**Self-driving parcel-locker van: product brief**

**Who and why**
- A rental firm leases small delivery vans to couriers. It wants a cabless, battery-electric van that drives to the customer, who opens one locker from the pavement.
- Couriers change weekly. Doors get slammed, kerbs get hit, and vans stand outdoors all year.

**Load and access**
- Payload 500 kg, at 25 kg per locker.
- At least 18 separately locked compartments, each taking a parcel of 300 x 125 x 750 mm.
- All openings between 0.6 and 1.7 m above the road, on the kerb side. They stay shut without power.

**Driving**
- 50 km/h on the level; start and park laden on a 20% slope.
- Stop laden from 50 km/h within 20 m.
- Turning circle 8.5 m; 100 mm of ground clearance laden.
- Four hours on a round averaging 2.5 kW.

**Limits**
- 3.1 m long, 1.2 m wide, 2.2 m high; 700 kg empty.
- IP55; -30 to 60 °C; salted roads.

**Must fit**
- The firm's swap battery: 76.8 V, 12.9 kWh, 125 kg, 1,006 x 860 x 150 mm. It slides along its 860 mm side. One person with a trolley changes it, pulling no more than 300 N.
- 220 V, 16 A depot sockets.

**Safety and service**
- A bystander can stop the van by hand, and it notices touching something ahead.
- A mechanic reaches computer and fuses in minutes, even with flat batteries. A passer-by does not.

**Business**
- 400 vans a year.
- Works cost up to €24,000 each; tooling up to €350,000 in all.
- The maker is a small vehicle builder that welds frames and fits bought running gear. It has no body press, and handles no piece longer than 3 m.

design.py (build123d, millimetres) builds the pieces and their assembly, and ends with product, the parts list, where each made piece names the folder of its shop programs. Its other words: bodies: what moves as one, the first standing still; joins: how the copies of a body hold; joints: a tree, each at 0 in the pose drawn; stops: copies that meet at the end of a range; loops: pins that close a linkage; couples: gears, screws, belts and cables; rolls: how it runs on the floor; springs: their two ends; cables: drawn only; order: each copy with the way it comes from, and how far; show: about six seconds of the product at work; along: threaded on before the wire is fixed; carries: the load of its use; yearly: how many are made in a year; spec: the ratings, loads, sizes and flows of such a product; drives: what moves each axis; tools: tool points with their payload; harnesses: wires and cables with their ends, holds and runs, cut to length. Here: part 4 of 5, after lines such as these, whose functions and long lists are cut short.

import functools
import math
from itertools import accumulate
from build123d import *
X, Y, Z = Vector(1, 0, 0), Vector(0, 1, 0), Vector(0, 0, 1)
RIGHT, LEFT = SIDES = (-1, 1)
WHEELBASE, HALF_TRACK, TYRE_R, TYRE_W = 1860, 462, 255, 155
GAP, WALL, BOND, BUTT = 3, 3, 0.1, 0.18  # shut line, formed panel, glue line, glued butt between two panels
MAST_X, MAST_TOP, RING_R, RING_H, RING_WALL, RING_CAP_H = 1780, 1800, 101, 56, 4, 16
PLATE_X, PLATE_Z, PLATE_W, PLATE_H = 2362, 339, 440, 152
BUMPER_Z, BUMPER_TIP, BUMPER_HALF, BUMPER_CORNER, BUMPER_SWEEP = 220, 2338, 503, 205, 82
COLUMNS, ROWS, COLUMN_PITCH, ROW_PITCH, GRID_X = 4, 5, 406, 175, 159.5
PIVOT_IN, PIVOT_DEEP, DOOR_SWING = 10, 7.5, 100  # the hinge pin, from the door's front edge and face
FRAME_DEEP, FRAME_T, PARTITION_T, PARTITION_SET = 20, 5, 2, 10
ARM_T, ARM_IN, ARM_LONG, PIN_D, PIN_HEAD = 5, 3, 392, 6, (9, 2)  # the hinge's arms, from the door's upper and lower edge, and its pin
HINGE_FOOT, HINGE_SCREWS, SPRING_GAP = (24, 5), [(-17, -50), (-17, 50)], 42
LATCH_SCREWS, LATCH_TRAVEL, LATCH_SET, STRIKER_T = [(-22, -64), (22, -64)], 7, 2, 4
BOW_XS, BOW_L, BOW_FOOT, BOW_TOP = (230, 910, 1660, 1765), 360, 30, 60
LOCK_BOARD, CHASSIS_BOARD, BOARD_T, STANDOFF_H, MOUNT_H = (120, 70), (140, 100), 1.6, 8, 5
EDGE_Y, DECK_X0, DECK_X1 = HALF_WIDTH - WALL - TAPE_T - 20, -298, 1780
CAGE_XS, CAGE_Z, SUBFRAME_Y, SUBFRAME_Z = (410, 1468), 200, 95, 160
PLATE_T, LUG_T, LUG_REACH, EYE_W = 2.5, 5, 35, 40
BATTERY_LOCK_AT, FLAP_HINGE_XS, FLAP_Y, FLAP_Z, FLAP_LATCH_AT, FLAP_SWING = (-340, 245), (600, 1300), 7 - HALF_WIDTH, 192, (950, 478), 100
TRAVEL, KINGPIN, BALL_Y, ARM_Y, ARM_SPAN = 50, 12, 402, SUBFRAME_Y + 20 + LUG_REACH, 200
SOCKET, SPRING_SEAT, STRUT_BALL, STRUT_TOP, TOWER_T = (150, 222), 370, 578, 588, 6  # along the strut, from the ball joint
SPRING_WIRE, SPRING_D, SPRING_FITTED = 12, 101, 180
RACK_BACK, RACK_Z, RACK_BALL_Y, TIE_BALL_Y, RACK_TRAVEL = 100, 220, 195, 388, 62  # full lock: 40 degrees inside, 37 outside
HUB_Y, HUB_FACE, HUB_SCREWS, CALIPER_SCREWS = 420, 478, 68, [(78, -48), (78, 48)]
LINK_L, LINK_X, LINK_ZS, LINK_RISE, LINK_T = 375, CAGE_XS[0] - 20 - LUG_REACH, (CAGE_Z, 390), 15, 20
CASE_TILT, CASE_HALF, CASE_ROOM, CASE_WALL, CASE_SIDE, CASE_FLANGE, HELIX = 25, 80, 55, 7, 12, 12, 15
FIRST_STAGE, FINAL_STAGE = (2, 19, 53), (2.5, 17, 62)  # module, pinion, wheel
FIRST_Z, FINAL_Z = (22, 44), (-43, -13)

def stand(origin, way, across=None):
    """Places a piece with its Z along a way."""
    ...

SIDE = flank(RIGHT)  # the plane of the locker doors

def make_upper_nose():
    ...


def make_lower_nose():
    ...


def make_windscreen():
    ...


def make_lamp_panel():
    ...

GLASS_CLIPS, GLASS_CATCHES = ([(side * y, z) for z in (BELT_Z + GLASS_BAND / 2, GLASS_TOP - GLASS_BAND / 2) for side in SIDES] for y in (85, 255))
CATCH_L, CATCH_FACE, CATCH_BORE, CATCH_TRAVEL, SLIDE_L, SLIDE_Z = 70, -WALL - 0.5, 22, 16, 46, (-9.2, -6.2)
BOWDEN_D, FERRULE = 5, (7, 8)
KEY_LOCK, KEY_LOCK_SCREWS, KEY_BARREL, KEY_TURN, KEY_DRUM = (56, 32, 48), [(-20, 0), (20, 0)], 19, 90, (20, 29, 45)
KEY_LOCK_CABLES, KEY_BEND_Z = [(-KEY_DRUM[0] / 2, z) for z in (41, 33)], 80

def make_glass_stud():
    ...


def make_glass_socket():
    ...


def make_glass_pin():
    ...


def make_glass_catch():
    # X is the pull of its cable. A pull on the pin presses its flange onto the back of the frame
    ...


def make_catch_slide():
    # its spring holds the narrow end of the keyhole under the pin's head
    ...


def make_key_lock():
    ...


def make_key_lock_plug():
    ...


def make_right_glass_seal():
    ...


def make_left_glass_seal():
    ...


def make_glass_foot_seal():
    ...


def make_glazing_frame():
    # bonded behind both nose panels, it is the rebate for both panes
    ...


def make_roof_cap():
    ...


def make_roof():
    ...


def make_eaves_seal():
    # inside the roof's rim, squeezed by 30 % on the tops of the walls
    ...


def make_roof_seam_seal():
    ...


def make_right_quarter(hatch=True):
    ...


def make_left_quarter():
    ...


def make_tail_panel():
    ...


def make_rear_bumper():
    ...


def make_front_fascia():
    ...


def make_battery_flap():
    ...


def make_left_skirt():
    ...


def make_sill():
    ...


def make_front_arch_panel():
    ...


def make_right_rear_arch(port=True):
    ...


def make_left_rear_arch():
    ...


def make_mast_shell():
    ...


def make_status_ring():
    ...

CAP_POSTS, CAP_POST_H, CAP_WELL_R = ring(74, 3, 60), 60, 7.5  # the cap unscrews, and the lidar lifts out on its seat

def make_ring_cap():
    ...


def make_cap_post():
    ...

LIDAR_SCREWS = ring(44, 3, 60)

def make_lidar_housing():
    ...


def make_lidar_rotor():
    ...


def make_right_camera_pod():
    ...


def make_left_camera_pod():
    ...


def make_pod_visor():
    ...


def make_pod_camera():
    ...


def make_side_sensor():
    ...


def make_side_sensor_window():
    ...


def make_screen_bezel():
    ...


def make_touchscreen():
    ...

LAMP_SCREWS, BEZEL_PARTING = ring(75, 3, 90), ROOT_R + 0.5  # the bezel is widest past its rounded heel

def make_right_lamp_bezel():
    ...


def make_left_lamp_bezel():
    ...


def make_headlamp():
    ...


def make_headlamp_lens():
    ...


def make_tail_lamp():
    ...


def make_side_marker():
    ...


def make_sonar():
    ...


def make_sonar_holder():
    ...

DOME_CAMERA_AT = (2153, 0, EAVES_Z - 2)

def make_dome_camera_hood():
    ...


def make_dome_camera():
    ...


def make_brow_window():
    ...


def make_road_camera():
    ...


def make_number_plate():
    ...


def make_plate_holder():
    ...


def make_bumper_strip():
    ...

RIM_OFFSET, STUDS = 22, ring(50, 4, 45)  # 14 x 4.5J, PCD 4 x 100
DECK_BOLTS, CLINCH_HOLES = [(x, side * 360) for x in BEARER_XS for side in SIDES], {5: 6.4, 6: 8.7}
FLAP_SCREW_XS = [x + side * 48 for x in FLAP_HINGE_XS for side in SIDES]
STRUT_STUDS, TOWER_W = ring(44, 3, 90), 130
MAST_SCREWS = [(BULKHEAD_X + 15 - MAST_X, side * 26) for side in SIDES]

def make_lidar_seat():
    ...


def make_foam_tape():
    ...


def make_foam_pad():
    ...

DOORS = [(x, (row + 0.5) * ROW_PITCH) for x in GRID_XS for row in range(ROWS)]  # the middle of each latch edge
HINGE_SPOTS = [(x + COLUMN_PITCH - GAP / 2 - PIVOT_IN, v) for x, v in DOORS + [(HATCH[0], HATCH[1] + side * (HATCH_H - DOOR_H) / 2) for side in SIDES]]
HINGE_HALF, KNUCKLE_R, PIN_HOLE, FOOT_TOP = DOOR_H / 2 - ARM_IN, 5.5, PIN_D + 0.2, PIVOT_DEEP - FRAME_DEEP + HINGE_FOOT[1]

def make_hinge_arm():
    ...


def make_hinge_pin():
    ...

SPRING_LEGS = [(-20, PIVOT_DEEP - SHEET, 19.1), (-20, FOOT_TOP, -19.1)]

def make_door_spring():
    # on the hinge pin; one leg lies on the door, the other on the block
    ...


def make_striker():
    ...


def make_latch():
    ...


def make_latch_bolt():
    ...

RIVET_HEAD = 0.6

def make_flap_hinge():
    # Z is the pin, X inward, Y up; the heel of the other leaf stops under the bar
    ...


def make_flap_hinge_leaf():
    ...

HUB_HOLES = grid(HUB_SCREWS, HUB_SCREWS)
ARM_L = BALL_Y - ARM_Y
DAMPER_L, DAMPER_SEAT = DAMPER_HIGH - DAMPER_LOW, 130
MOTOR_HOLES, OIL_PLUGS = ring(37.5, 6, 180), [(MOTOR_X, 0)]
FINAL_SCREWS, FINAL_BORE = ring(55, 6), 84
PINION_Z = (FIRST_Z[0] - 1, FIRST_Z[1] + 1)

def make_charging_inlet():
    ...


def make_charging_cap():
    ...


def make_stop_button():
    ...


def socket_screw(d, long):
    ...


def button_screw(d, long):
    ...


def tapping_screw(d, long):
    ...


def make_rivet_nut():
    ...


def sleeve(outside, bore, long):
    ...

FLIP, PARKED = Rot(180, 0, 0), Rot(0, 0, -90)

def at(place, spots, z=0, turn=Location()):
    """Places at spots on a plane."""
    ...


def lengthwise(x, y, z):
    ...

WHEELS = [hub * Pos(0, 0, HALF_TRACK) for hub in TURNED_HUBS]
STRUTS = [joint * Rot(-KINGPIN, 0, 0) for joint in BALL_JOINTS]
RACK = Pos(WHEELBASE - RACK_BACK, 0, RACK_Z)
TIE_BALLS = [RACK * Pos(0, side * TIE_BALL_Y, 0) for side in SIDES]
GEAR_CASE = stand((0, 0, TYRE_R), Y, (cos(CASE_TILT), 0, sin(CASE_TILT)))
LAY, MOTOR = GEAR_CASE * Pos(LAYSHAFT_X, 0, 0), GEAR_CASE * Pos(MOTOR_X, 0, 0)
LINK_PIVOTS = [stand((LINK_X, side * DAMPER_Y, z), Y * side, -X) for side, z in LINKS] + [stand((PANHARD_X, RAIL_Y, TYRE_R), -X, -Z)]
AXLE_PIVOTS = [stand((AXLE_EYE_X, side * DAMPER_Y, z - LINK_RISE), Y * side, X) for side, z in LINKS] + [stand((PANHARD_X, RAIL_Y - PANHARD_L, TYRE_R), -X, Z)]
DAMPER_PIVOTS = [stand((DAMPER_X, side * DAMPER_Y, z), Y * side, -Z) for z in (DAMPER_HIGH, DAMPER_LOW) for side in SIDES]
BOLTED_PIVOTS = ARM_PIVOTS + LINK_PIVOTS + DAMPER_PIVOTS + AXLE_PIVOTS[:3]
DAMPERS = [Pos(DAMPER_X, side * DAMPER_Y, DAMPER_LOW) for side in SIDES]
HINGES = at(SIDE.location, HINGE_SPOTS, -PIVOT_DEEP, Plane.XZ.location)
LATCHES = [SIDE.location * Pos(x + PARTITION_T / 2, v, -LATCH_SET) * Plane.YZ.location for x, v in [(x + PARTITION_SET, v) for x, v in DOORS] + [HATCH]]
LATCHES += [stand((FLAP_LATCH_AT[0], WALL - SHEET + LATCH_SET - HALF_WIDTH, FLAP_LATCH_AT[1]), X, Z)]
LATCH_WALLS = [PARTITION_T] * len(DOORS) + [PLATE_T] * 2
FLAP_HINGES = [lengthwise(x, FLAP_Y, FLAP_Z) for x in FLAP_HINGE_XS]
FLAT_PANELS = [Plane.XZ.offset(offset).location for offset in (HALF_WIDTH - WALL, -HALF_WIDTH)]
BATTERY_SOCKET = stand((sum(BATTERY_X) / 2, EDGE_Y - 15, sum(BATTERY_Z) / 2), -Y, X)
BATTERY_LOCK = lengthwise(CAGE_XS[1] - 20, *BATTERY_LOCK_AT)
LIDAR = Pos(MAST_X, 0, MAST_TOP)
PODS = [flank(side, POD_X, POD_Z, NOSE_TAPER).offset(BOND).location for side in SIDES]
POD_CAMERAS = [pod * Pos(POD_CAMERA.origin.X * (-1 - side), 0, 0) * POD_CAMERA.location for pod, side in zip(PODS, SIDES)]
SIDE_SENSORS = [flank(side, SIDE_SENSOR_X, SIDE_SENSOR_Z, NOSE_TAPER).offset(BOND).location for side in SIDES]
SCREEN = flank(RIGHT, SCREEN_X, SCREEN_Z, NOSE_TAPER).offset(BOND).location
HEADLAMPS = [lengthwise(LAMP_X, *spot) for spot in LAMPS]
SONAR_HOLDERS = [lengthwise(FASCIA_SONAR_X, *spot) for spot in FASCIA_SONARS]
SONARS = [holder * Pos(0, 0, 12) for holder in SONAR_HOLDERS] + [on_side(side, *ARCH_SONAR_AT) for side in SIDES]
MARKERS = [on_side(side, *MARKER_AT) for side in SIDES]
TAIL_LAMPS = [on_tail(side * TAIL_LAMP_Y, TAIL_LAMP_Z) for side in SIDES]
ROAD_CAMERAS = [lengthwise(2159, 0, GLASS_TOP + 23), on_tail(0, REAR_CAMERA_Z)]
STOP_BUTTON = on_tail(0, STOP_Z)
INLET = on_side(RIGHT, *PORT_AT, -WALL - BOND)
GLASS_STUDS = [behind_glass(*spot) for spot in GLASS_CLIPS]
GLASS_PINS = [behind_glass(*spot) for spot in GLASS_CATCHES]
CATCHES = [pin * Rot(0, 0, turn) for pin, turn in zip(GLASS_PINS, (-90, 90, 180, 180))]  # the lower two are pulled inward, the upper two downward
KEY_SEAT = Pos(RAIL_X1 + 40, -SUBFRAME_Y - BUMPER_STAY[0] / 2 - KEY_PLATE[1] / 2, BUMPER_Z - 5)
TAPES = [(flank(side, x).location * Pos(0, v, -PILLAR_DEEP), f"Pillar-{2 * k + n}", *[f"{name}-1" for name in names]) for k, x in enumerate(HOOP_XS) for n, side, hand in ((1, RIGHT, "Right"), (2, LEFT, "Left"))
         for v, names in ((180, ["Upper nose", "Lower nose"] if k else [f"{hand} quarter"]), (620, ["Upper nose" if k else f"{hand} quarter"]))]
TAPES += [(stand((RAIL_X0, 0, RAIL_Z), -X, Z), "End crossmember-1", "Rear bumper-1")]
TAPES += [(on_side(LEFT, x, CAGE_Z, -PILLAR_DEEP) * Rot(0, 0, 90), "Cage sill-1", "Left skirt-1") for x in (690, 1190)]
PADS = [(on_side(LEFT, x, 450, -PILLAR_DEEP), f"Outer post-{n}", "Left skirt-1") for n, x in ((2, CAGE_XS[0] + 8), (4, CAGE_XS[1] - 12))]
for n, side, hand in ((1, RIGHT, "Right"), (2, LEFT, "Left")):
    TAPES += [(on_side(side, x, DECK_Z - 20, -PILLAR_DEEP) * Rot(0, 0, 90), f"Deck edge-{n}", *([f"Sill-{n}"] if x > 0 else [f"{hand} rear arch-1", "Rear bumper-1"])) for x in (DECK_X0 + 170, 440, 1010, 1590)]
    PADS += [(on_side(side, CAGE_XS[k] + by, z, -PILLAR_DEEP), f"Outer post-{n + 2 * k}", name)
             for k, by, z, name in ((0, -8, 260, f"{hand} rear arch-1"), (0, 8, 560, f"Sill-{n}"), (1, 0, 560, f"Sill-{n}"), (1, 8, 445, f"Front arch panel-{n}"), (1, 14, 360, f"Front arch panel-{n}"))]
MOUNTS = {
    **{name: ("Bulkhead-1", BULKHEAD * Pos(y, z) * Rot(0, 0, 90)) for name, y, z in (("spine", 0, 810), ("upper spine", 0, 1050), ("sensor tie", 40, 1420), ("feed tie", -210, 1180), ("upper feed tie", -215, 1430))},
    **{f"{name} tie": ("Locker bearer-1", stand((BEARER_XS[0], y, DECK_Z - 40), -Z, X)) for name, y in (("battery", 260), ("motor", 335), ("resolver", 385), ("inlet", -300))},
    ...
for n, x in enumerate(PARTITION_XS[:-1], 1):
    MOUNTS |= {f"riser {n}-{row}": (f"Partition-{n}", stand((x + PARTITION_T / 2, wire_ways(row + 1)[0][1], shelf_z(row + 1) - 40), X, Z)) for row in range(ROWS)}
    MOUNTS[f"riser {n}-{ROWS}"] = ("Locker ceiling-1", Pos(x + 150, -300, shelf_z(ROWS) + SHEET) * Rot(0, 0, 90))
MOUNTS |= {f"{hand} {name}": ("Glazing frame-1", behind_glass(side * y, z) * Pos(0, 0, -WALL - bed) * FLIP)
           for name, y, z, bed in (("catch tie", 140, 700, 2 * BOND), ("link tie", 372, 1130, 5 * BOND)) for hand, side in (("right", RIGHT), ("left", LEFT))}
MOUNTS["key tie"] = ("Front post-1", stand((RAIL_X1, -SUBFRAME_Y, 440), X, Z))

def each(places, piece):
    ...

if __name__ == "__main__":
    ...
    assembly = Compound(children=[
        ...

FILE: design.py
        *each([hinge * Pos(0, 0, z) for hinge in HINGES for z in (-HINGE_HALF, HINGE_HALF - ARM_T)], make_hinge_arm()),  # Hinge arm
        *each([hinge * Pos(0, 0, -HINGE_HALF) * FLIP for hinge in HINGES], make_hinge_pin()),  # Hinge pin
        *each(HINGES, make_door_spring()),  # Door spring
        *each([spot for u, v in HINGE_SPOTS for spot in at(SIDE.location * Pos(u, v), HINGE_SCREWS, HINGE_FOOT[1] - FRAME_DEEP)], button_screw(5, 10)),  # Hinge screw
        *each([latch * Pos(0, 0, 7 - STRIKER_T / 2) for latch in LATCHES], make_striker()),  # Striker
        *each(LATCHES, make_latch()),  # Latch
        *each(LATCHES, make_latch_bolt()),  # Latch bolt
        *each([spot for latch, wall in zip(LATCHES, LATCH_WALLS) for spot in at(latch, LATCH_SCREWS, -wall, FLIP)], button_screw(4, 10)),  # Latch screw
        *each(FLAP_HINGES, make_flap_hinge()),  # Flap hinge
        *each(FLAP_HINGES, make_flap_hinge_leaf()),  # Flap hinge leaf
        *each([stand((x, -EDGE_Y, CAGE_Z + 5), -Y, X) for x in FLAP_SCREW_XS], make_rivet_nut()),  # Flap nut
        *each([stand((x, -EDGE_Y - RIVET_HEAD - PLATE_T, CAGE_Z + 5), -Y, X) for x in FLAP_SCREW_XS], socket_screw(5, 16)),  # Flap screw
        PARKED * make_battery_flap(),  # Battery flap-1

        PARKED * make_left_skirt(),  # Left skirt-1
        *each([place for place, *_ in TAPES], make_foam_tape()),  # Foam tape
        *each([place for place, *_ in PADS], make_foam_pad()),  # Foam pad
        PARKED * make_upper_nose(),  # Upper nose-1
        PARKED * make_lower_nose(),  # Lower nose-1
        PARKED * make_glazing_frame(),  # Glazing frame-1
        PARKED * make_windscreen(),  # Windscreen-1
        PARKED * make_right_glass_seal(),  # Right glass seal-1
        PARKED * make_left_glass_seal(),  # Left glass seal-1
        PARKED * make_glass_foot_seal(),  # Glass foot seal-1
        *each(GLASS_STUDS, make_glass_stud()),  # Glass stud
        *each(GLASS_STUDS, make_glass_socket()),  # Glass socket
        *each(GLASS_PINS, make_glass_pin()),  # Glass pin
        *each(CATCHES, make_glass_catch()),  # Glass catch
        *each(CATCHES, make_catch_slide()),  # Catch slide
        PARKED * KEY_SEAT * make_key_lock(),  # Key lock-1
        PARKED * KEY_SEAT * make_key_lock_plug(),  # Key lock plug-1
        *each(at(KEY_SEAT, KEY_LOCK_SCREWS, -PLATE_T, FLIP), button_screw(5, 10)),  # Key lock screw
        PARKED * make_lamp_panel(),  # Lamp panel-1
        PARKED * make_right_lamp_bezel(),  # Right lamp bezel-1
        PARKED * make_left_lamp_bezel(),  # Left lamp bezel-1
        *each(HEADLAMPS, make_headlamp()),  # Headlamp
        *each(HEADLAMPS, make_headlamp_lens()),  # Headlamp lens
        *each([spot for lamp in HEADLAMPS for spot in at(lamp, LAMP_SCREWS, -19, FLIP)], tapping_screw(4.2, 13)),  # Lamp screw
        PARKED * SCREEN * make_screen_bezel(),  # Screen bezel-1
        PARKED * SCREEN * make_touchscreen(),  # Touchscreen-1
        PARKED * PODS[0] * make_right_camera_pod(),  # Right camera pod-1
        PARKED * PODS[1] * make_left_camera_pod(),  # Left camera pod-1
        *each(PODS, make_pod_visor()),  # Pod visor
        *each(POD_CAMERAS, make_pod_camera()),  # Pod camera
        *each(SIDE_SENSORS, make_side_sensor()),  # Side sensor
        *each(SIDE_SENSORS, make_side_sensor_window()),  # Side sensor window
        PARKED * make_dome_camera_hood(),  # Dome camera hood-1
        PARKED * Pos(DOME_CAMERA_AT) * Pos(7, 0, -30) * make_dome_camera(),  # Dome camera-1
        PARKED * make_brow_window(),  # Brow window-1
        *each(ROAD_CAMERAS, make_road_camera()),  # Road camera
        PARKED * make_tail_panel(),  # Tail panel-1
        PARKED * make_right_quarter(),  # Right quarter-1
        PARKED * make_left_quarter(),  # Left quarter-1
        *each(TAIL_LAMPS, make_tail_lamp()),  # Tail lamp
        PARKED * STOP_BUTTON * make_stop_button(),  # Emergency stop button-1
        PARKED * STOP_BUTTON * Pos(0, 0, -WALL - 6) * sleeve(30, 22, 6),  # Stop button nut-1
        PARKED * make_roof(),  # Roof-1
        PARKED * make_eaves_seal(),  # Eaves seal-1
        PARKED * make_roof_seam_seal(),  # Roof seam seal-1
        PARKED * make_roof_cap(),  # Roof cap-1
        PARKED * make_mast_shell(),  # Mast shell-1
        PARKED * LIDAR * Pos(0, 0, -6) * make_lidar_seat(),  # Lidar seat-1
        PARKED * LIDAR * make_lidar_housing(),  # Lidar housing-1
        PARKED * LIDAR * make_lidar_rotor(),  # Lidar rotor-1
        *each(at(LIDAR, LIDAR_SCREWS, -6, FLIP), socket_screw(5, 16)),  # Lidar screw
        *each(at(LIDAR, MAST_SCREWS), socket_screw(6, 16)),  # Mast screw
        PARKED * LIDAR * make_status_ring(),  # Status ring-1
        PARKED * LIDAR * Pos(0, 0, RING_H) * make_ring_cap(),  # Ring cap-1
        *each(at(LIDAR, CAP_POSTS), make_cap_post()),  # Cap post
        *each(at(LIDAR, CAP_POSTS, CAP_POST_H), sleeve(8, 6.2, WALL)),  # Cap sleeve
        *each(at(LIDAR, CAP_POSTS, CAP_POST_H + WALL), button_screw(6, 10)),  # Cap screw
        PARKED * make_front_fascia(),  # Front fascia-1
        *each(SONAR_HOLDERS, make_sonar_holder()),  # Sonar holder
        *each(SONARS, make_sonar()),  # Sonar
        PARKED * make_plate_holder(),  # Plate holder-1
        PARKED * lengthwise(PLATE_X, 0, PLATE_Z) * make_number_plate(),  # Number plate-1
        PARKED * Pos(0, 0, BUMPER_Z) * make_bumper_strip(),  # Bumper strip-1
        PARKED * make_rear_bumper(),  # Rear bumper-1
        *each(FLAT_PANELS, make_sill()),  # Sill
        *each(MARKERS, make_side_marker()),  # Side marker
        *each(FLAT_PANELS, make_front_arch_panel()),  # Front arch panel
        PARKED * make_right_rear_arch(),  # Right rear arch-1
        PARKED * make_left_rear_arch(),  # Left rear arch-1
        PARKED * INLET * make_charging_inlet(),  # Charging inlet-1
        PARKED * INLET * make_charging_cap(),  # Charging cap-1
    ])


# ======== The product
def copies(name, *numbers):
    """copies("Nut", 4): the first four; copies("Nut", 5, 8): the fifth to the eighth."""
    return [f"{name}-{n}" for n in range(numbers[0] if numbers[1:] else 1, numbers[-1] + 1)]


def nth(n, *names):
    return [f"{name}-{n}" for name in names]


def made(material, finish, *names):
    return {name: {"folder": name.lower().replace(" ", "_"), "material": material, "finish": finish} for name in names}


def bought(what, *parts):
    """Parts: name, material, finish, grams, and threads if it has any."""
    return {name: {"bought": what, "material": material, "finish": finish, "grams": grams, **({"threads": more[0]} if more else {})} for name, material, finish, grams, *more in parts}


def standard(what, *names):
    return {name: {"bought": what} for name in names}


def threads(d, spots, start, end, male=False):
    pitch = {4: 0.7, 5: 0.8, 6: 1, 8: 1.25, 10: 1.5, 12: 1.75, 16: 1.5, 22: 1.5}[d]
    return [{"male": male, "d": d, "pitch": pitch, "from": [u, v, start], "to": [u, v, end]} for u, v in spots]


WHITE, DARK, BLACK, GLOSS, STEEL, ALU = "#eeeeec paint", "#3d3f43 plastic", "black plastic", "#0b0e16 plastic", "steel C45", "aluminium 6061-T6"
SHELVES = ["First shelf", "Second shelf", "Third shelf", "Fourth shelf"]
PIECES = {
    **made("structural steel S355", "black paint", "Main rail", "End crossmember", "Deck edge", "Deck crossmember", "Locker bearer", "Cage crossmember", "Cage sill", "Flap sill", "Outer post",
           "Inner post", "Link crossmember", "Panhard post", "Subframe rail", "Front post", "Bumper stay", "Pillar foot", "Pillar", "Header", "Mast post", "Mast head", "Rear liner hanger",
           "Front liner hanger", "Front liner brace", "Rear liner strap", "Liner stay", "Stop crossbar", "Stop cheek", "Rear battery rail", "Front battery rail", "Battery keeper", "Socket plate", "Pivot lug", "Rack pad", "Tower top", "Tower cheek", "Lower arm", "Arm sleeve",
           "Axle tube", "Tube flange", "Hub plate", "Axle bracket", "Panhard bracket"),
    **made("mild steel S235", "black paint", "Bumper bar", "Wheel liner", "Belly pan", "Bay floor", "Bulkhead", "Nose tray", "Hatch latch plate", "Flap latch plate", "Key lock plate"),
    **made("PET", "white plastic", "Glide strip"),
    **made("aluminium A356", "aluminium", "Right knuckle", "Left knuckle", "Right gear case", "Left gear case"),
    **made(ALU, "aluminium", "Trailing arm", "Panhard rod", "Lidar seat", "Hinge block"),
    **made("case-hardening steel 16MnCr5", "steel", "Final gear", "Layshaft", "First gear", "Motor pinion"),
    **made(STEEL, "steel", "Gear spacer"),
    **made("structural steel S355", "zinc steel", "Hinge arm", "Striker"),
    **made("aluminium 5052-H32", "aluminium", "Roof bow"),
    **made("aluminium 5052-H32", WHITE, "Locker floor", *SHELVES, "Locker ceiling", "Partition", "Face frame", "Locker door", "Side hatch", "Locker back", "Edge trim", "Number plate"),
    **made("stainless steel 420", "stainless steel", "Hinge pin"),
    **made("FR4", "green plastic", "Lock board", "Chassis board"),
    **made("foam", "dark grey plastic", "Foam tape", "Foam pad"),
    **made("ASA", WHITE, "Upper nose", "Lower nose", "Tail panel", "Right quarter", "Left quarter", "Roof", "Roof cap", "Sill", "Wheel cover", "Ring cap", "Screen bezel",
           "Right camera pod", "Left camera pod"),
    **made("ASA", DARK, "Front fascia", "Rear bumper", "Battery flap", "Left skirt", "Front arch panel", "Right rear arch", "Left rear arch", "Wheel cross", "Sonar holder"),
    **made("ASA", "#111216 plastic", "Glazing frame", "Right lamp bezel", "Left lamp bezel", "Pod visor", "Plate holder"),
    **made("PC", GLOSS, "Windscreen", "Lamp panel", "Brow window"),
    **made("PC", "#101c33 plastic", "Status ring"),
    **made("PA6", WHITE, "Mast shell"),
    **made("PA12", "#111216 paint", "Dome camera hood"),
    **bought("electric steering rack with tie rods, 12 V 400 W brushless motor, 18:1 worm gearbox, absolute encoder, 5 kN", ("Steering gear", ALU, "aluminium", 6200),
             ("Steering rack", STEEL, "steel", 1500), ("Rack bellows", "rubber", "black rubber", 50), ("Tie rod", STEEL, "blackened steel", 330), ("Tie rod ball", STEEL, "steel", 50)),
    **bought("coil-over MacPherson strut with top mount and grooved 36 mm spigot, 66 N/mm with helper spring, 116 mm stroke", ("Strut tube", STEEL, "black paint", 2200), ("Strut rod", STEEL, "chrome", 700),
             ("Strut mount", STEEL, "zinc steel", 600, threads(8, STRUT_STUDS, STRUT_TOP, STRUT_TOP + 17, True)), ("Front spring", "spring steel", "red paint", 1900)),
    **bought("hex flange bolt M12 x 80, class 8.8, zinc plated, DIN 6921", ("Strut bolt", STEEL, "zinc steel", 93, threads(12, [(0, 0)], -50, -80, True))),  # 79 N m
    **bought("coil-over damper with spherical eyes, 66 N/mm with helper spring, 116 mm stroke", ("Damper tube", STEEL, "black paint", 1400), ("Damper rod", STEEL, "chrome", 700),
             ("Damper ball", STEEL, "steel", 40), ("Rear spring", "spring steel", "red paint", 1900)),
    **bought("bolt-on suspension ball joint M12", ("Ball joint", STEEL, "blackened steel", 300), ("Ball stud", STEEL, "steel", 100, threads(12, [(0, 0)], 38, 57, True))),
    **bought("sealed spherical plain bearing 12 x 25 x 40", ("Pivot bush", STEEL, "steel", 17), ("Pivot ball", STEEL, "steel", 40)),
    **bought("sealed double-row hub bearing unit, 4 x 100, with wheel speed encoder", ("Hub bearing", STEEL, "steel", 1200, threads(10, HUB_HOLES, HUB_Y, HUB_Y + 14)),
             ("Hub flange", STEEL, "steel", 1800, threads(12, STUDS, HUB_FACE + 6, HUB_FACE + 28, True))),
    **bought("solid brake disc 230 x 10, 4 x 100", ("Brake disc", "cast iron", "steel", 3100)),
    **bought("floating brake caliper with pads, 34 mm piston, 500 N m", ("Front caliper", ALU, "red paint", 1700, threads(10, CALIPER_SCREWS, HUB_Y, HUB_Y + 14))),
    **bought("floating brake caliper with pads and 12 V parking brake motor, 500 N m", ("Rear caliper", ALU, "red paint", 2300, threads(10, CALIPER_SCREWS, HUB_Y, HUB_Y + 14))),
    **bought("steel wheel 14 x 4.5J ET22 with tubeless tyre 155/50 R14, 325 kg", ("Rim", "mild steel S235", "black paint", 6000), ("Tyre", "rubber NR", "#38383a rubber", 5200)),
    **bought("bevel differential gearbox, 900 N m", ("Differential", "ductile iron", "steel", 3200, threads(8, FINAL_SCREWS, -53, FINAL_Z[0])), ("Side gear", STEEL, "steel", 360)),
    **bought("hardened axle shaft 25 x 462, 23 splines at both ends", ("Half shaft", "alloy steel 42CrMo4", "steel", 1700)),
    **bought("air-cooled permanent-magnet traction motor with resolver and thermistor, 72 V 7.5 kW, 25 N m rated, 80 N m peak, 6000 rpm",
             ("Traction motor stator", ALU, "aluminium", 15000, threads(8, MOTOR_HOLES, 0, 14)),
             ("Traction motor rotor", STEEL, "steel", 8000, threads(8, [(0, 0)], PINION_Z[0] - CASE_HALF, PINION_Z[0] - CASE_HALF + 22))),
    **bought("deep-groove ball bearing 6008, 40 x 68 x 15", ("Differential bearing outer", STEEL, "steel", 125), ("Differential bearing inner", STEEL, "steel", 65)),
    **bought("cylindrical roller bearing NJ 204 E, 20 x 47 x 14", ("Layshaft bearing outer", STEEL, "steel", 78), ("Layshaft bearing inner", STEEL, "steel", 34)),
    **bought("radial shaft seal 25 x 40 x 7", ("Shaft seal", "rubber NBR", "black rubber", 9)),
    **bought("oil filler plug M16 x 1.5 with breather", ("Oil plug", STEEL, "zinc steel", 45, threads(16, [(0, 0)], 0, -12, True))),
    **bought("screw plug DIN908 M16x1.5, steel, hexagon socket 8", ("Screw plug", "mild steel S235", "zinc steel", 22, threads(16, [(0, 0)], -2.25, -12, True))),
    **bought("copper sealing ring DIN 7603, 16 x 20 x 1.5", ("Plug ring", "copper", "copper", 1.4)),
    **bought("parallel key DIN 6885 A 8 x 7 x 20", ("Gear key", STEEL, "steel", 8)),
    **bought("parallel key DIN 6885 A 6 x 6 x 20", ("Pinion key", STEEL, "steel", 5)),
    **bought("large washer ISO 7093 M8", ("Pinion washer", STEEL, "zinc steel", 6)),
    **bought("swappable LiFePO4 battery pack 76.8 V 168 Ah 12900 Wh with BMS protection, thermistors and fuse", ("Traction battery", ALU, "grey paint", 125000)),
    **bought("blind-mate battery socket 120 V 250 A, floating 3 mm each way", ("Battery socket", "PA6", "orange plastic", 450)),
    **bought("weld-on index plunger, sprung, 10 mm pin", ("Battery lock", "mild steel S235", "zinc steel", 75), ("Battery lock pin", STEEL, "zinc steel", 80)),
    **bought("charging inlet 220 V 16 A with cap", ("Charging inlet", "PA6", BLACK, 220), ("Charging cap", "PA6", DARK, 60)),
    **bought("traction inverter 72 V 250 A peak, CAN", ("Inverter", ALU, "aluminium", 4500)),
    **bought("power distribution box with fuses of 150, 63 and 15 A, service disconnect, precharge and two contactors", ("Power box", ALU, "light grey paint", 3800)),
    **bought("isolating on-board charger 220 V to 76.8 V, 3.3 kW, with mains fuse", ("Charger", ALU, "aluminium", 4500)),
    **bought("DC-DC converter 72 V to 13.8 V, 1 kW", ("Converter", ALU, "aluminium", 2200)),
    **bought("fanless driving computer 12 V 120 W with inertial unit", ("Computer", ALU, "black paint", 5200)),
    **bought("fuse and relay box 12 V 100 A with master switch", ("Fuse box", "PA6", BLACK, 700)),
    **bought("5G router and GNSS receiver 12 V 10 W with aerials", ("Router", "PC", BLACK, 450)),
    **bought("sealed lead-acid auxiliary battery 12 V 22 Ah with terminal fuse, in its carrier", ("Auxiliary battery", "PP", BLACK, 6800)),
    **bought("electric tandem brake master cylinder 12 V 300 W, 100 bar, with reservoir and pressure sensor", ("Brake actuator", ALU, "aluminium", 4800)),
    **bought("solenoid locker latch 12 V 2 A with sprung bolt, door switch and hand release", ("Latch", "mild steel S235", "zinc steel", 140, threads(4, LATCH_SCREWS, 0, 10)), ("Latch bolt", STEEL, "steel", 10)),
    **bought("stainless torsion spring, 1.8 wire, 10.4 across, 21 coils, 0.45 N m", ("Door spring", "stainless spring steel 301", "stainless steel", 12)),
    **bought("self-adhesive EPDM lip seal 6 x 22, joined to a ring", ("Door seal", "rubber EPDM", "black rubber", 45)),
    **bought("self-adhesive EPDM edge seal 3.8 x 3, 1 m long", *[(f"{hand} glass seal", "rubber EPDM", "black rubber", 10) for hand in ("Right", "Left")]),
    **bought("self-adhesive EPDM edge seal 3.8 x 3, 0.9 m long", ("Glass foot seal", "rubber EPDM", "black rubber", 9)),
    **bought("self-adhesive EPDM edge seal 3.8 x 3, 0.95 m long", ("Roof seam seal", "rubber EPDM", "black rubber", 9)),
    **bought("self-adhesive EPDM sponge strip 12 x 8, cut to length", ("Eaves seal", "foam", "black rubber", 75)),
    **bought("bonded ball stud 8 mm", ("Glass stud", "PA6", BLACK, 1)),
    **bought("rubber socket for a ball stud 8 mm, 45 N to pull out", ("Glass socket", "rubber EPDM", "black rubber", 4)),
    **bought("cable-release panel catch with sprung keyhole slide, 16 mm travel", ("Glass catch", "PA6-GF30", BLACK, 40), ("Catch slide", "stainless steel 304", "stainless steel", 20)),
    **bought("bond-on stainless catch pin, head 16 mm, foot 44 x 20", ("Glass pin", "stainless steel 304", "stainless steel", 20)),
    **bought("weatherproof quarter-turn key lock for two release cables, 16 mm pull, with its cables",
             ("Key lock", "zinc", "black paint", 180, threads(5, KEY_LOCK_SCREWS, 0, 12)), ("Key lock plug", "zinc", "chrome", 30)),
    **bought("grommet strip for 2.5 mm sheet, cut to length", ("Slot edging", "rubber EPDM", "black rubber", 14)),
    **bought("open cable grommet, groove 24 x 1.5, bore 18", ("Grommet", "rubber EPDM", "black rubber", 2.3)),
    **bought("open cable grommet, groove 60 x 2.5, bore 54", ("Loom grommet", "rubber EPDM", "black rubber", 7)),
    **bought("ribbed end plug for box tube 40 x 40 x 3", ("Rail plug", "LDPE", BLACK, 7)),
    **bought("self-adhesive cable tie mount 20 x 20", ("Tie mount", "PA6", BLACK, 0.9)),
    **bought("flap hinge with 100 degree stop", ("Flap hinge", "stainless steel 304", "black paint", 120), ("Flap hinge leaf", "stainless steel 304", "black paint", 112)),
    **bought("LED projector headlamp 132 mm with ring light, 12 V 25 W", ("Headlamp", "PC", "#c9d0d8 plastic", 520), ("Headlamp lens", "PC", "#4a5a6e plastic", 90)),
    **bought("round LED stop, tail and turn lamp 112 mm, 12 V 4 W", ("Tail lamp", "PC", "red plastic", 180)),
    **bought("LED side marker lamp 44 mm, 12 V 1 W", ("Side marker", "PC", "#c98a1c plastic", 20)),
    **bought("8 inch outdoor touchscreen, 12 V 8 W", ("Touchscreen", "PC", "#46525e plastic", 750)),
    **bought("bullet camera 18 mm, coax", ("Pod camera", ALU, BLACK, 25)),
    **bought("fisheye dome camera 28 mm, coax", ("Dome camera", ALU, "#16223a plastic", 35)),
    **bought("automotive camera 30 mm, coax", ("Road camera", ALU, BLACK, 60)),
    **bought("blind-spot radar sensor 12 V 2 W", ("Side sensor", "PC", DARK, 45), ("Side sensor window", "PC", "#9b9b9b plastic", 12)),
    **bought("ultrasonic parking sensor 22 mm, 12 V", ("Sonar", "PC", DARK, 16)),
    **bought("spinning lidar, 32 lines, 120 m, 12 V 12 W, with motor and encoder", ("Lidar housing", ALU, "light grey paint", 650, threads(5, LIDAR_SCREWS, 0, 12)), ("Lidar rotor", "PC", GLOSS, 350)),
    **bought("rubber safety contact edge 56 x 32, cut to length, with end caps", ("Bumper strip", "rubber EPDM", "#333438 rubber", 1300)),
    **bought("sealed latching mushroom stop switch M22, IP67, two NC contacts", ("Emergency stop button", "PA6", "red plastic", 60, threads(22, [(0, 0)], -14, 0, True))),
    **bought("ring nut M22 x 1.5", ("Stop button nut", "PA6", BLACK, 2, threads(22, [(0, 0)], 0, 6))),
    **bought("flange nut M12, class 8, zinc plated, DIN 6923", ("Wheel nut", STEEL, "zinc steel", 22, threads(12, [(0, 0)], 0, 12))),
    **bought("blind rivet nut M5, reduced head, sheet 0.5-3, steel", ("Flap nut", "mild steel S235", "zinc steel", 1.6, threads(5, [(0, 0)], -6.4, -11.9))),
    **bought("brass hexagon spacer M6 x 60 with a stud 10 long",
             ("Cap post", "brass C360", "brass", 43, threads(6, [(0, 0)], 0, -10, True) + threads(6, [(0, 0)], CAP_POST_H, CAP_POST_H - 12))),
    **bought("brass compression limiter 8 x 6.2 x 3", ("Cap sleeve", "brass C360", "brass", 0.5)),
    **standard("ISO4017 M12x65", "Pivot bolt"), **standard("ISO4017 M12x60", "Tie rod bolt", "Panhard bolt"),
    **standard("ISO7040 M12", "Pivot nut", "Ball stud nut"), **standard("ISO7040 M8", "Strut nut"), **standard("ISO7040 M6", "Earth nut"),
    **standard("CLINCH M6", "Deck nut"), **standard("CLINCH M5", "Unit nut", "Roof nut"), **standard("STUD M6x12", "Earth stud"),
    **standard("ISO7040 M12", "Pinch nut"), **standard("ISO7089 M12", "Pinch washer"), **standard("ISO4762 M10x30", "Front hub screw"), **standard("ISO4762 M10x25", "Rear hub screw"),
    **standard("ISO4762 M8x40", "Final gear screw"), **standard("ISO4762 M8x35", "Motor screw"), **standard("ISO4762 M8x25", "Tube screw", "Case screw"),
    **standard("ISO4762 M8x20", "Rack screw", "Pinion screw"), **standard("ISO4762 M6x16", "Mast screw"), **standard("ISO4762 M5x16", "Lidar screw", "Flap screw"),
    **standard("ISO4762 M5x10", "Unit screw", "Socket screw"), **standard("ISO4762 M6x8", "Deck bolt"), **standard("ISO7380 M10x16", "Ball joint screw"),
    **standard("ISO7380 M6x10", "Cap screw"), **standard("ISO7380 M5x10", "Hinge screw"), **standard("ISO7380 M5x6", "Roof screw"),
    **standard("ISO7380 M4x10", "Latch screw"), **standard("ISO7380 M3x6", "Board screw"), **standard("TAPPING 4.2x13", "Lamp screw"),
    **standard("STANDOFF M3x8", "Standoff"), **standard("ISO2338 8x20", "Case dowel"),
    "Key lock screw": {"bought": "ISO7380 M5x10 A2 with thread lock", "finish": "stainless steel"},
}

for name in ("Steering gear", "Steering rack", "Rack bellows", "Tie rod", "Tie rod ball", "Rear caliper", "Traction motor stator", "Traction motor rotor", "Battery socket", "Charging inlet", "Charging cap",
             "Inverter", "Power box", "Charger", "Converter", "Computer", "Fuse box", "Router", "Auxiliary battery", "Brake actuator", "Latch", "Latch bolt", "Headlamp", "Headlamp lens", "Tail lamp",
             "Side marker", "Touchscreen", "Pod camera", "Dome camera", "Road camera", "Side sensor", "Side sensor window", "Sonar", "Lidar housing", "Lidar rotor"):
    PIECES[name]["bought"] += ", IP55"  # spray reaches them

HANDS = ["right", "left"]
WHEEL_NAMES = [f"{hand} {end} wheel" for end in ("rear", "front") for hand in HANDS]
LINK_NAMES = ["right trailing arm", "left trailing arm", "upper trailing arm", "panhard rod"]
LINK_COPIES = copies("Trailing arm", 3) + ["Panhard rod-1"]
DOOR_NAMES = [f"door {n}" for n in range(1, len(DOORS) + 1)] + ["hatch"]
DOOR_COPIES = copies("Locker door", len(DOORS)) + ["Side hatch-1"]
LATCH_NAMES = [f"{name} latch" for name in DOOR_NAMES + ["flap"]]
KNUCKLES, CASES = (nth(1, f"Right {name}", f"Left {name}") for name in ("knuckle", "gear case"))

BODIES = {"frame": ["Main rail-1"], "rack": ["Steering rack-1"],
          "rear axle": [*CASES, *[c for name in ("Axle tube", "Tube flange", "Shaft seal", "Hub plate", "Hub bearing", "Rear caliper", "Differential bearing outer", "Layshaft bearing outer", "Case dowel")
                                  for c in copies(name, 2)],
                        *nth(1, "Panhard bracket", "Panhard bolt", "Oil plug", "Traction motor stator"), *copies("Axle bracket", 4), *copies("Tube screw", 12), *copies("Case screw", 8),
                        *copies("Motor screw", 5), *copies("Screw plug", 6), *copies("Plug ring", 6), *copies("Rear hub screw", 12), *copies("Pivot ball", 9, 12),
                        *copies("Damper ball", 3, 4), *copies("Pivot bolt", 11, 15), *copies("Pivot nut", 11, 15)],
          "differential": [*nth(1, "Differential", "Final gear"), *copies("Final gear screw", 6), *copies("Differential bearing inner", 2)],
          "layshaft": [*nth(1, "Layshaft", "First gear", "Gear spacer", "Gear key"), *copies("Layshaft bearing inner", 2)],
          "motor rotor": nth(1, "Traction motor rotor", "Motor pinion", "Pinion key", "Pinion washer", "Pinion screw"),
          "battery flap": ["Battery flap-1", f"Striker-{len(LATCHES)}", *copies("Flap hinge leaf", 2)],
          "battery": ["Traction battery-1"], "battery lock": ["Battery lock pin-1"], "lidar": ["Lidar rotor-1"]}
JOINTS, LOOPS, SPRINGS, STOPS, JOINS = [], [], [], [], []


def joint(name, kind, on, place, axis=None, moves=None, **more):
    JOINTS.append({"name": name, "type": kind, "on": on, "moves": moves or name, "at": place.position, "axis": Plane(place).z_dir if axis is None else axis, **more})


def ball_loop(first, second, place):
    LOOPS.append({"between": [first, second], "type": "ball", "at": place.position, "axis": Plane(place).z_dir})


def join(how, first, *others):
    JOINS.extend([first, other, how] for other in others)


def spot(place, x=0, y=0, z=0):
    return (place * Pos(x, y, z)).position


# Steering and front suspension
ARM_SWING, LINK_SWING = (round(math.degrees(math.asin(TRAVEL / long)), 1) for long in (ARM_L, LINK_L))
joint("steering", "slide", "frame", RACK, Y, "rack", range=[-RACK_TRAVEL, RACK_TRAVEL])
for n, (hand, side, strut) in enumerate(zip(HANDS, SIDES, STRUTS), 1):
    arm, knuckle, rod, tie = (f"{hand} {name}" for name in ("lower arm", "knuckle", "strut", "tie rod"))
    BODIES[arm] = [*nth(n, "Lower arm", "Ball joint"), *[c for name in ("Arm sleeve", "Pivot bush", "Ball joint screw") for c in copies(name, 2 * n - 1, 2 * n)]]
    BODIES[knuckle] = [KNUCKLES[n - 1], *nth(n, "Strut tube", "Front spring", "Strut bolt", "Pinch washer", "Pinch nut", "Ball stud", "Ball stud nut", "Tie rod ball", "Tie rod bolt", "Front caliper"),
                       f"Hub bearing-{n + 2}", *copies("Front hub screw", 6 * n - 5, 6 * n)]
    BODIES[rod], BODIES[tie] = [f"Strut rod-{n}"], [f"Tie rod-{n}"]
    joint(arm, "hinge", "frame", Pos(WHEELBASE, side * ARM_Y, SUBFRAME_Z), X * side, range=[-ARM_SWING, ARM_SWING])
    joint(knuckle, "ball", arm, strut)
    joint(rod, "slide", knuckle, strut * Pos(0, 0, SPRING_SEAT), range=[-TRAVEL - 8, TRAVEL + 8])
    joint(tie, "ball", "rack", RACK * Pos(0, side * RACK_BALL_Y, 0), Y * side)
    ball_loop(rod, "frame", strut * Pos(0, 0, STRUT_BALL))
    ball_loop(tie, knuckle, TIE_BALLS[n - 1])
    SPRINGS.append({"copy": f"Front spring-{n}", "from": [knuckle, spot(strut, z=SPRING_SEAT)], "to": [rod, spot(strut, z=SPRING_SEAT + SPRING_FITTED)]})
    join("clamp", KNUCKLES[n - 1], f"Strut tube-{n}")
    join("weld", f"Lower arm-{n}", *copies("Arm sleeve", 2 * n - 1, 2 * n))

# The rear axle rises and rolls on three trailing arms and a Panhard rod
for n, (name, piece, pivot) in enumerate(zip(LINK_NAMES, LINK_COPIES, LINK_PIVOTS), 1):
    BODIES[name] = [piece, f"Pivot bush-{n + 4}", f"Pivot bush-{n + 8}"]
    joint(name, "ball", "frame", pivot)
    join("press", piece, f"Pivot bush-{n + 4}", f"Pivot bush-{n + 8}")
    join("press", f"Arm sleeve-{n}", f"Pivot bush-{n}")
joint("rear axle", "ball", LINK_NAMES[0], AXLE_PIVOTS[0])
for name, pivot in zip(LINK_NAMES[1:], AXLE_PIVOTS[1:]):
    ball_loop(name, "rear axle", pivot)
for n, (hand, damper) in enumerate(zip(HANDS, DAMPERS), 1):
    rod, tube = f"{hand} damper rod", f"{hand} rear suspension"
    BODIES[rod], BODIES[tube] = [f"Damper rod-{n}"], nth(n, "Damper tube", "Rear spring")
    joint(rod, "ball", "frame", DAMPER_PIVOTS[n - 1])
    joint(tube, "slide", rod, damper * Pos(0, 0, DAMPER_SEAT), range=[-TRAVEL, TRAVEL])
    ball_loop(tube, "rear axle", DAMPER_PIVOTS[n + 1])
    SPRINGS.append({"copy": f"Rear spring-{n}", "from": [tube, spot(damper, z=DAMPER_SEAT)], "to": [rod, spot(damper, z=DAMPER_SEAT + SPRING_FITTED)]})
    join("weld", f"Axle tube-{n}", *nth(n, "Tube flange", "Hub plate"), *copies("Axle bracket", 2 * n - 1, 2 * n))
    join("press", CASES[n - 1], f"Layshaft bearing outer-{n}")
    join("press", f"Tube flange-{n}", f"Shaft seal-{n}")
join("weld", "Axle tube-1", "Panhard bracket-1")
join("press", "Left gear case-1", *copies("Case dowel", 2))
join("press", "Differential-1", *copies("Differential bearing inner", 2))
join("press", "Layshaft-1", "First gear-1", *copies("Layshaft bearing inner", 2))

# Wheels and the drive. Screws of the running gear are set with thread-locker, and the gear case's joints with flange sealant
for n, (name, on, wheel) in enumerate(zip(WHEEL_NAMES, ["rear axle", "rear axle", "right knuckle", "left knuckle"], WHEELS), 1):
    BODIES[name] = [*nth(n, "Tyre", "Rim", "Hub flange", "Brake disc", "Wheel cover", "Wheel cross"), *copies("Wheel nut", 4 * n - 3, 4 * n), *(nth(n, "Half shaft", "Side gear") if n < 3 else [])]
    joint(name, "hinge", on, wheel, Y)
    join("snap", f"Wheel cross-{n}", f"Rim-{n}")
    join("glue", f"Wheel cover-{n}", f"Wheel cross-{n}")
for name, place in (("differential", GEAR_CASE), ("layshaft", LAY), ("motor rotor", MOTOR)):
    joint(name, "hinge", "rear axle", place)
FIRST_RATIO, FINAL_RATIO = (stage[2] / stage[1] for stage in (FIRST_STAGE, FINAL_STAGE))
COUPLES = [*[{"follows": WHEEL_NAMES[n - 1], "drive": "differential", "ratio": 1, "between": [f"Side gear-{n}", "Differential-1"], "unit": True} for n in (1, 2)],
           {"follows": "layshaft", "drive": "differential", "ratio": -FINAL_RATIO, "between": ["Layshaft-1", "Final gear-1"]},
           {"follows": "motor rotor", "drive": "layshaft", "ratio": -FIRST_RATIO, "between": ["Motor pinion-1", "First gear-1"]}]
# The drive's brake is the four calipers, of which the rear two also park the van
DRIVES = [{"joint": "differential", "by": nth(1, "Traction motor stator", "Traction motor rotor"), "rated": 240, "peak": 770, "speed": 3120, "brake": True},  # 25 and 80 N m x 10.17 x 0.95; 50 km/h
          {"joint": "steering", "by": nth(1, "Steering gear", "Steering rack"), "rated": 3000, "peak": 5000, "speed": 60},
          {"joint": "lidar", "by": nth(1, "Lidar housing", "Lidar rotor"), "rated": 0.02, "peak": 0.05, "speed": 3600}]
joint("lidar", "hinge", "frame", LIDAR * Pos(0, 0, 95))

# Doors: the latch draws its bolt, the spring swings the door out, and a hand pushes it shut
for n, (name, latch) in enumerate(zip(LATCH_NAMES, LATCHES), 1):
    BODIES[name] = [f"Latch bolt-{n}"]
    joint(name, "slide", "frame", latch * Pos(8, -33, 7.5), Plane(latch).x_dir, range=[0, LATCH_TRAVEL])
    DRIVES.append({"joint": name, "by": nth(n, "Latch", "Latch bolt"), "rated": 8, "peak": 20, "speed": 100})
for n, (name, door, hinge) in enumerate(zip(DOOR_NAMES, DOOR_COPIES, HINGES), 1):
    BODIES[name] = [door, f"Striker-{n}"]
    joint(name, "hinge", "frame", hinge, SIDE.y_dir, range=[0, DOOR_SWING], after={f"{name} latch": LATCH_TRAVEL}, holds_by=nth(n, "Striker", "Latch bolt"))
    STOPS.append({"joint": name, "at": DOOR_SWING, "between": [f"Hinge arm-{2 * n}", f"Hinge block-{n}"]})
    join("glue", door, f"Striker-{n}")

for n, (name, door, hinge) in enumerate(zip(DOOR_NAMES + ["hatch"], DOOR_COPIES + ["Side hatch-1"], HINGES), 1):  # the hatch has two hinges
    BODIES[name] += [*copies("Hinge arm", 2 * n - 1, 2 * n), f"Hinge pin-{n}"]
    SPRINGS.append({"copy": f"Door spring-{n}", "from": ["frame", spot(hinge, *SPRING_LEGS[1])], "to": [name, spot(hinge, *SPRING_LEGS[0])]})
    join("glue", door, *copies("Hinge arm", 2 * n - 1, 2 * n))  # with epoxy, in a jig that sets the shut lines
    join("rests", f"Hinge pin-{n}", f"Hinge arm-{2 * n - 1}")  # it hangs by its head, and lifts out once the door is unscrewed
joint("battery flap", "hinge", "frame", FLAP_HINGES[0], range=[0, FLAP_SWING], after={"flap latch": LATCH_TRAVEL}, holds_by=nth(len(LATCHES), "Striker", "Latch bolt"))
STOPS.append({"joint": "battery flap", "at": FLAP_SWING, "between": nth(1, "Flap hinge leaf", "Flap hinge")})
joint("battery lock", "slide", "frame", BATTERY_LOCK, range=[0, 16], holds_by=nth(1, "Battery lock", "Battery lock pin"))
joint("battery", "slide", "frame", BATTERY_SOCKET, range=[0, 1000], comes_out=True, after={"flap latch": LATCH_TRAVEL, "battery flap": FLAP_SWING, "battery lock": 16})

# The windscreen's lock: the key pulls both lower catches, and each of these the one above it. Turned, the key stays put while the pane is drawn off its ball studs
CATCH_NAMES, CABLES = [f"{hand} {row} catch" for row in ("lower", "upper") for hand in HANDS], []
BODIES["key lock"] = ["Key lock plug-1"]
joint("key lock", "hinge", "frame", KEY_SEAT, range=[0, KEY_TURN], holds_by=nth(1, "Key lock", "Key lock plug"))
STOPS += [{"joint": "key lock", "at": turn, "between": nth(1, "Key lock plug", "Key lock")} for turn in (0, KEY_TURN)]
for n, (name, catch) in enumerate(zip(CATCH_NAMES, CATCHES), 1):
    BODIES[name] = [f"Catch slide-{n}"]
    joint(name, "slide", "frame", catch * Pos(0, 0, sum(SLIDE_Z) / 2), Plane(catch).x_dir, range=[0, CATCH_TRAVEL])


def into_catch(n, way):
    """A release cable enters one end of a catch by its ferrule, and hooks into the slide."""
    catch = CATCHES[n - 1]
    return [[body, spot(catch, x, 0, SLIDE_Z[0]), Plane(catch).x_dir * -way]
            for body, x in (("frame", way * (CATCH_L / 2 + FERRULE[1])), (CATCH_NAMES[n - 1], (way * SLIDE_L - CATCH_TRAVEL) / 2))]


def tied(name, aside=0):
    place = MOUNTS[name][1]
    return ["frame", spot(place, 0, aside, MOUNT_H + BOWDEN_D / 2), Plane(place).x_dir]


for n, (hand, side) in enumerate(zip(HANDS, SIDES), 1):
    lower, upper = CATCH_NAMES[n - 1], CATCH_NAMES[n + 1]
    COUPLES += [{"follows": lower, "drive": "key lock", "ratio": CATCH_TRAVEL / KEY_TURN, "cable": True}, {"follows": upper, "drive": lower, "ratio": 1, "cable": True}]
    (x, z), mouth = KEY_LOCK_CABLES[n - 1], KEY_LOCK[1] / 2 + FERRULE[1]
    from_key = [["key lock", spot(KEY_SEAT, x, 0, z), Y], ["frame", spot(KEY_SEAT, x, mouth, z), Y], ["frame", spot(KEY_SEAT, x, mouth + KEY_BEND_Z - z, KEY_BEND_Z), Z]]
    from_lower = [[body, point, -heading] for body, point, heading in into_catch(n, -1)[::-1]]
    CABLES += [{"d": BOWDEN_D, "finish": BLACK, "through": way} for way in (
        [*from_key, tied("key tie", -side * 2.6), tied(f"{hand} catch tie"), *into_catch(n, 1)], [*from_lower, tied(f"{hand} link tie"), *into_catch(n + 2, 1)])]

# The frame is MIG-welded in a jig
for n in (1, 2):
    join("weld", f"Main rail-{n}", *copies("End crossmember", 2), *copies("Deck crossmember", 2), *copies("Locker bearer", 5), f"Inner post-{n}", f"Inner post-{n + 2}", "Nose tray-1")
    for cheek in copies("Tower cheek", 2 * n - 1, 2 * n):
        join("weld", cheek, *nth(n, "Main rail", "Tower top"))
    join("weld", f"Deck edge-{n}", *copies("Deck crossmember", 2), *copies("Locker bearer", 5), *nth(n, "Outer post", "Pillar foot", "Pillar", "Rear liner hanger"), f"Outer post-{n + 2}", "Bay floor-1")
    join("weld", f"Cage crossmember-{n}", *copies("Outer post", 2 * n - 1, 2 * n), *copies("Inner post", 2 * n - 1, 2 * n), *nth(1, "Cage sill", "Flap sill", "Belly pan"))
    join("weld", f"Subframe rail-{n}", "Cage crossmember-2", *nth(n, "Front post", "Rack pad"), *copies("Pivot lug", 4 * n - 3, 4 * n))
    join("press", *nth(n, "Subframe rail", "Rail plug"))
    join("weld", f"Front post-{n}", "End crossmember-2", f"Bumper stay-{n}")
    join("weld", f"Pillar foot-{n}", f"Pillar-{n + 2}", f"Front liner hanger-{n}")
    join("weld", f"Header-{n}", *copies("Pillar", 2 * n - 1, 2 * n))
    join("weld", f"Rear liner hanger-{n}", f"Wheel liner-{n}")
    join("weld", f"Front liner hanger-{n}", f"Wheel liner-{n + 2}")
    join("weld", f"Front liner brace-{n}", f"Main rail-{n}", f"Wheel liner-{n + 2}")
    join("weld", f"Rear liner strap-{n}", f"Deck edge-{n}", f"Wheel liner-{n}")
    for k in (n, n + 2):
        join("weld", f"Liner stay-{k}", f"Outer post-{k}", f"Wheel liner-{k}")
    join("weld", ("Rear battery rail-1", "Front battery rail-1")[n - 1], *copies("Inner post", 2 * n - 1, 2 * n), *nth(1, "Cage sill", "Flap sill"))
    join("weld", f"Battery keeper-{n}", *copies("Inner post", 2 * n - 1, 2 * n))
    join("glue", ("Rear battery rail-1", "Front battery rail-1")[n - 1], f"Glide strip-{n}")
join("weld", "Bumper bar-1", *copies("Bumper stay", 2))
join("weld", "Cage crossmember-1", *copies("Pivot lug", 9, 12))
join("weld", "Link crossmember-1", "Outer post-1", "Inner post-1", *copies("Pivot lug", 13, 14))
join("weld", "Panhard post-1", "Main rail-2", *copies("Pivot lug", 15, 16))
join("weld", "Deck crossmember-2", *copies("Pivot lug", 17, 20))
join("weld", "Mast post-1", "Header-2", "Mast head-1")
join("weld", "Stop crossbar-1", *copies("Pillar", 2), *copies("Stop cheek", 2))
join("weld", "Bulkhead-1", *copies("Pillar", 3, 4))
for pair in (("Socket plate-1", "Cage sill-1"), ("Hatch latch plate-1", "Pillar-1"), ("Flap latch plate-1", "Deck edge-1"), ("Battery lock-1", "Front battery rail-1"),
             ("Key lock plate-1", "Bumper stay-1")):
    join("weld", *pair)

# The locker carcass is slotted together and stitch-welded
LEVELS = nth(1, "Locker floor", *SHELVES, "Locker ceiling")
for partition in copies("Partition", COLUMNS + 1):
    join("weld", partition, *LEVELS, "Face frame-1")
join("weld", "Locker back-1", *LEVELS[1:])
join("weld", "Face frame-1", "Edge trim-1", *LEVELS)
join("press", "Locker ceiling-1", *copies("Standoff", 16))
join("press", "Locker floor-1", *copies("Deck nut", len(DECK_BOLTS)))
join("press", "Bay floor-1", *copies("Unit nut", 16), "Earth stud-1")
join("press", "Bulkhead-1", *copies("Unit nut", 17, 28), *copies("Standoff", 17, 20))
join("press", "Nose tray-1", *copies("Unit nut", 29, 36))
join("press", "Flap sill-1", *copies("Flap nut", 4))
for n in range(1, len(BOW_XS) + 1):
    join("press", f"Roof bow-{n}", *copies("Roof nut", 2 * n - 1, 2 * n))
join("glue", "Face frame-1", *copies("Door seal", len(DOORS)))
join("glue", "Battery flap-1", f"Striker-{len(LATCHES)}", *copies("Flap hinge leaf", 2))

# No fastener shows from the street: panels and fittings are bonded with urethane and foam tape.
for name, pieces in (("Foam tape", TAPES), ("Foam pad", PADS)):
    for n, (_, *joined) in enumerate(pieces, 1):
        join("glue", f"{name}-{n}", *joined)
for n in range(1, len(GLASS_CLIPS) + 1):
    join("glue", "Windscreen-1", f"Glass stud-{n}")
    join("glue", "Glazing frame-1", f"Glass socket-{n}")
    join("snap", *nth(n, "Glass stud", "Glass socket"))
join("glue", "Windscreen-1", *copies("Glass pin", len(CATCHES)))  # with two-part structural urethane, on primer
join("glue", "Glazing frame-1", *copies("Glass catch", len(CATCHES)))
join("glue", "Tail panel-1", *copies("Tail lamp", 2), "Road camera-2")
join("glue", "Upper nose-1", *copies("Side sensor", 2), *nth(1, "Screen bezel", "Right camera pod", "Left camera pod", "Dome camera hood", "Brow window"))
join("glue", "Lower nose-1", "Front fascia-1")
join("glue", "Glazing frame-1", *nth(1, "Upper nose", "Lower nose", "Lamp panel"))
join("glue", "Windscreen-1", *nth(1, "Right glass seal", "Left glass seal", "Glass foot seal"))
join("glue", "Lamp panel-1", *nth(1, "Right lamp bezel", "Left lamp bezel"))
join("glue", "Front fascia-1", *copies("Sonar holder", 2), *nth(1, "Plate holder", "Bumper bar"))
join("glue", "Roof-1", *copies("Roof bow", 3), *nth(1, "Eaves seal", "Roof seam seal"))  # it unscrews from inside the top lockers, and bares the lock boards
join("glue", "Roof cap-1", "Roof bow-4", "Mast shell-1")
join("glue", "Status ring-1", "Mast shell-1")
for n, hand in enumerate(("Right", "Left"), 1):
    join("glue", f"{hand} quarter-1", "Tail panel-1")
    join("glue", f"{hand} camera pod-1", *nth(n, "Pod visor", "Pod camera"))
    for pair in (nth(n, "Sill", "Side marker"), nth(n, "Sonar holder", "Sonar"), (f"Front arch panel-{n}", f"Sonar-{n + 2}"), nth(n, "Headlamp", "Headlamp lens")):
        join("glue", *pair)
for pair in (("Screen bezel", "Touchscreen"), ("Dome camera hood", "Dome camera"), ("Brow window", "Road camera"), ("Plate holder", "Number plate"), ("Bumper bar", "Bumper strip"),
             ("Right rear arch", "Charging inlet")):
    join("glue", *nth(1, *pair))
for n, (host, _) in enumerate(MOUNTS.values(), 1):
    join("glue", host, f"Tie mount-{n}")
    BODIES["rear axle" if host in BODIES["rear axle"] else "frame"].append(f"Tie mount-{n}")


# ---- Order of assembly
def put(what, way=None, travel=80, **more):
    return {"put": [what] if isinstance(what, str) else what, **({} if way is None else {"from": way, "travel": travel}), **more}


def singly(names, way, travel):
    return [put(name, way, travel) for name in names]


def group(name, *steps):
    return {"group": name, "steps": list(steps)}


def pivot_bolt(n):
    way = Plane(BOLTED_PIVOTS[n - 1]).z_dir
    return [put(f"Pivot bolt-{n}", way, 70), put(f"Pivot nut-{n}", -way, 20)]


def bush(n, way):
    return put(nth(n, "Pivot bush", "Pivot ball"), way, 50)


def mounts(*hosts):
    return [put(f"Tie mount-{n}", Plane(place).z_dir, 30) for n, (host, place) in enumerate(MOUNTS.values(), 1) if host.startswith(hosts)]


OUT, UP = SIDE.z_dir, SIDE.y_dir
ORDER = [
    put("Main rail-1"), put(copies("End crossmember", 2), Y), put("Main rail-2", Y), put(copies("Deck crossmember", 2) + copies("Locker bearer", 5), Z), put(copies("Deck edge", 2), Z),
    put(copies("Outer post", 4) + copies("Inner post", 4) + copies("Rear liner hanger", 2) + copies("Rear liner strap", 2) + nth(1, "Panhard post", "Flap latch plate"), -Z), put(copies("Cage crossmember", 2), -Z),
    put(nth(1, "Cage sill", "Flap sill"), -Z), put("Link crossmember-1", -X), put(nth(1, "Rear battery rail", "Front battery rail", "Socket plate"), Z),
    put("Battery keeper-1", X), put("Battery keeper-2", -X), put(copies("Front post", 2), -Z),
    put(copies("Subframe rail", 2), -Z), put(copies("Bumper stay", 2) + copies("Pillar foot", 2), X), put("Key lock plate-1", -Y), put("Bumper bar-1", X), put(copies("Pivot lug", 4), -Y), put(copies("Pivot lug", 5, 8), Y),
    put(copies("Pivot lug", 9, 14), -X), put(copies("Pivot lug", 15, 20) + copies("Front liner hanger", 2) + copies("Front liner brace", 2), -Z), *singly(copies("Rack pad", 2), Z, 100), put(copies("Tower cheek", 4), Z, 100), put(copies("Tower top", 2), Z),
    group("bay floor", put("Bay floor-1"), put([*copies("Unit nut", 16), "Earth stud-1"], -Z, 20)), group("tray", put("Nose tray-1"), put(copies("Unit nut", 29, 36), -Z, 20)),
    group("bulkhead", put("Bulkhead-1"), put(copies("Unit nut", 17, 28) + copies("Standoff", 17, 20), -X, 20)),
    put(copies("Pillar", 4), Z), put(copies("Header", 2), Z), put(nth(1, "Mast post", "Hatch latch plate"), X), put("Stop crossbar-1", -X), put(copies("Stop cheek", 2), -X), put("@bulkhead", X), put("Mast head-1", Z), put("@tray", Z), put("@bay floor", Z, 10),
    put(copies("Liner stay", 2), -X), put(copies("Liner stay", 3, 4), X),
    *singly(copies("Wheel liner", 4)[::2], -Y, 150), *singly(copies("Wheel liner", 4)[1::2], Y, 150), put("Belly pan-1", -Z),
    put(nth(1, "Battery lock", "Battery lock pin"), X), put("Glide strip-1", X), put("Glide strip-2", -X), put(copies("Flap nut", 4), -Y, 20), put(copies("Rail plug", 2), X, 20),
    put(nth(1, "Steering gear", "Steering rack") + [c for name in ("Rack bellows", "Tie rod", "Tie rod ball") for c in copies(name, 2)], Z), *singly(copies("Rack screw", 4), Z, 25),
]
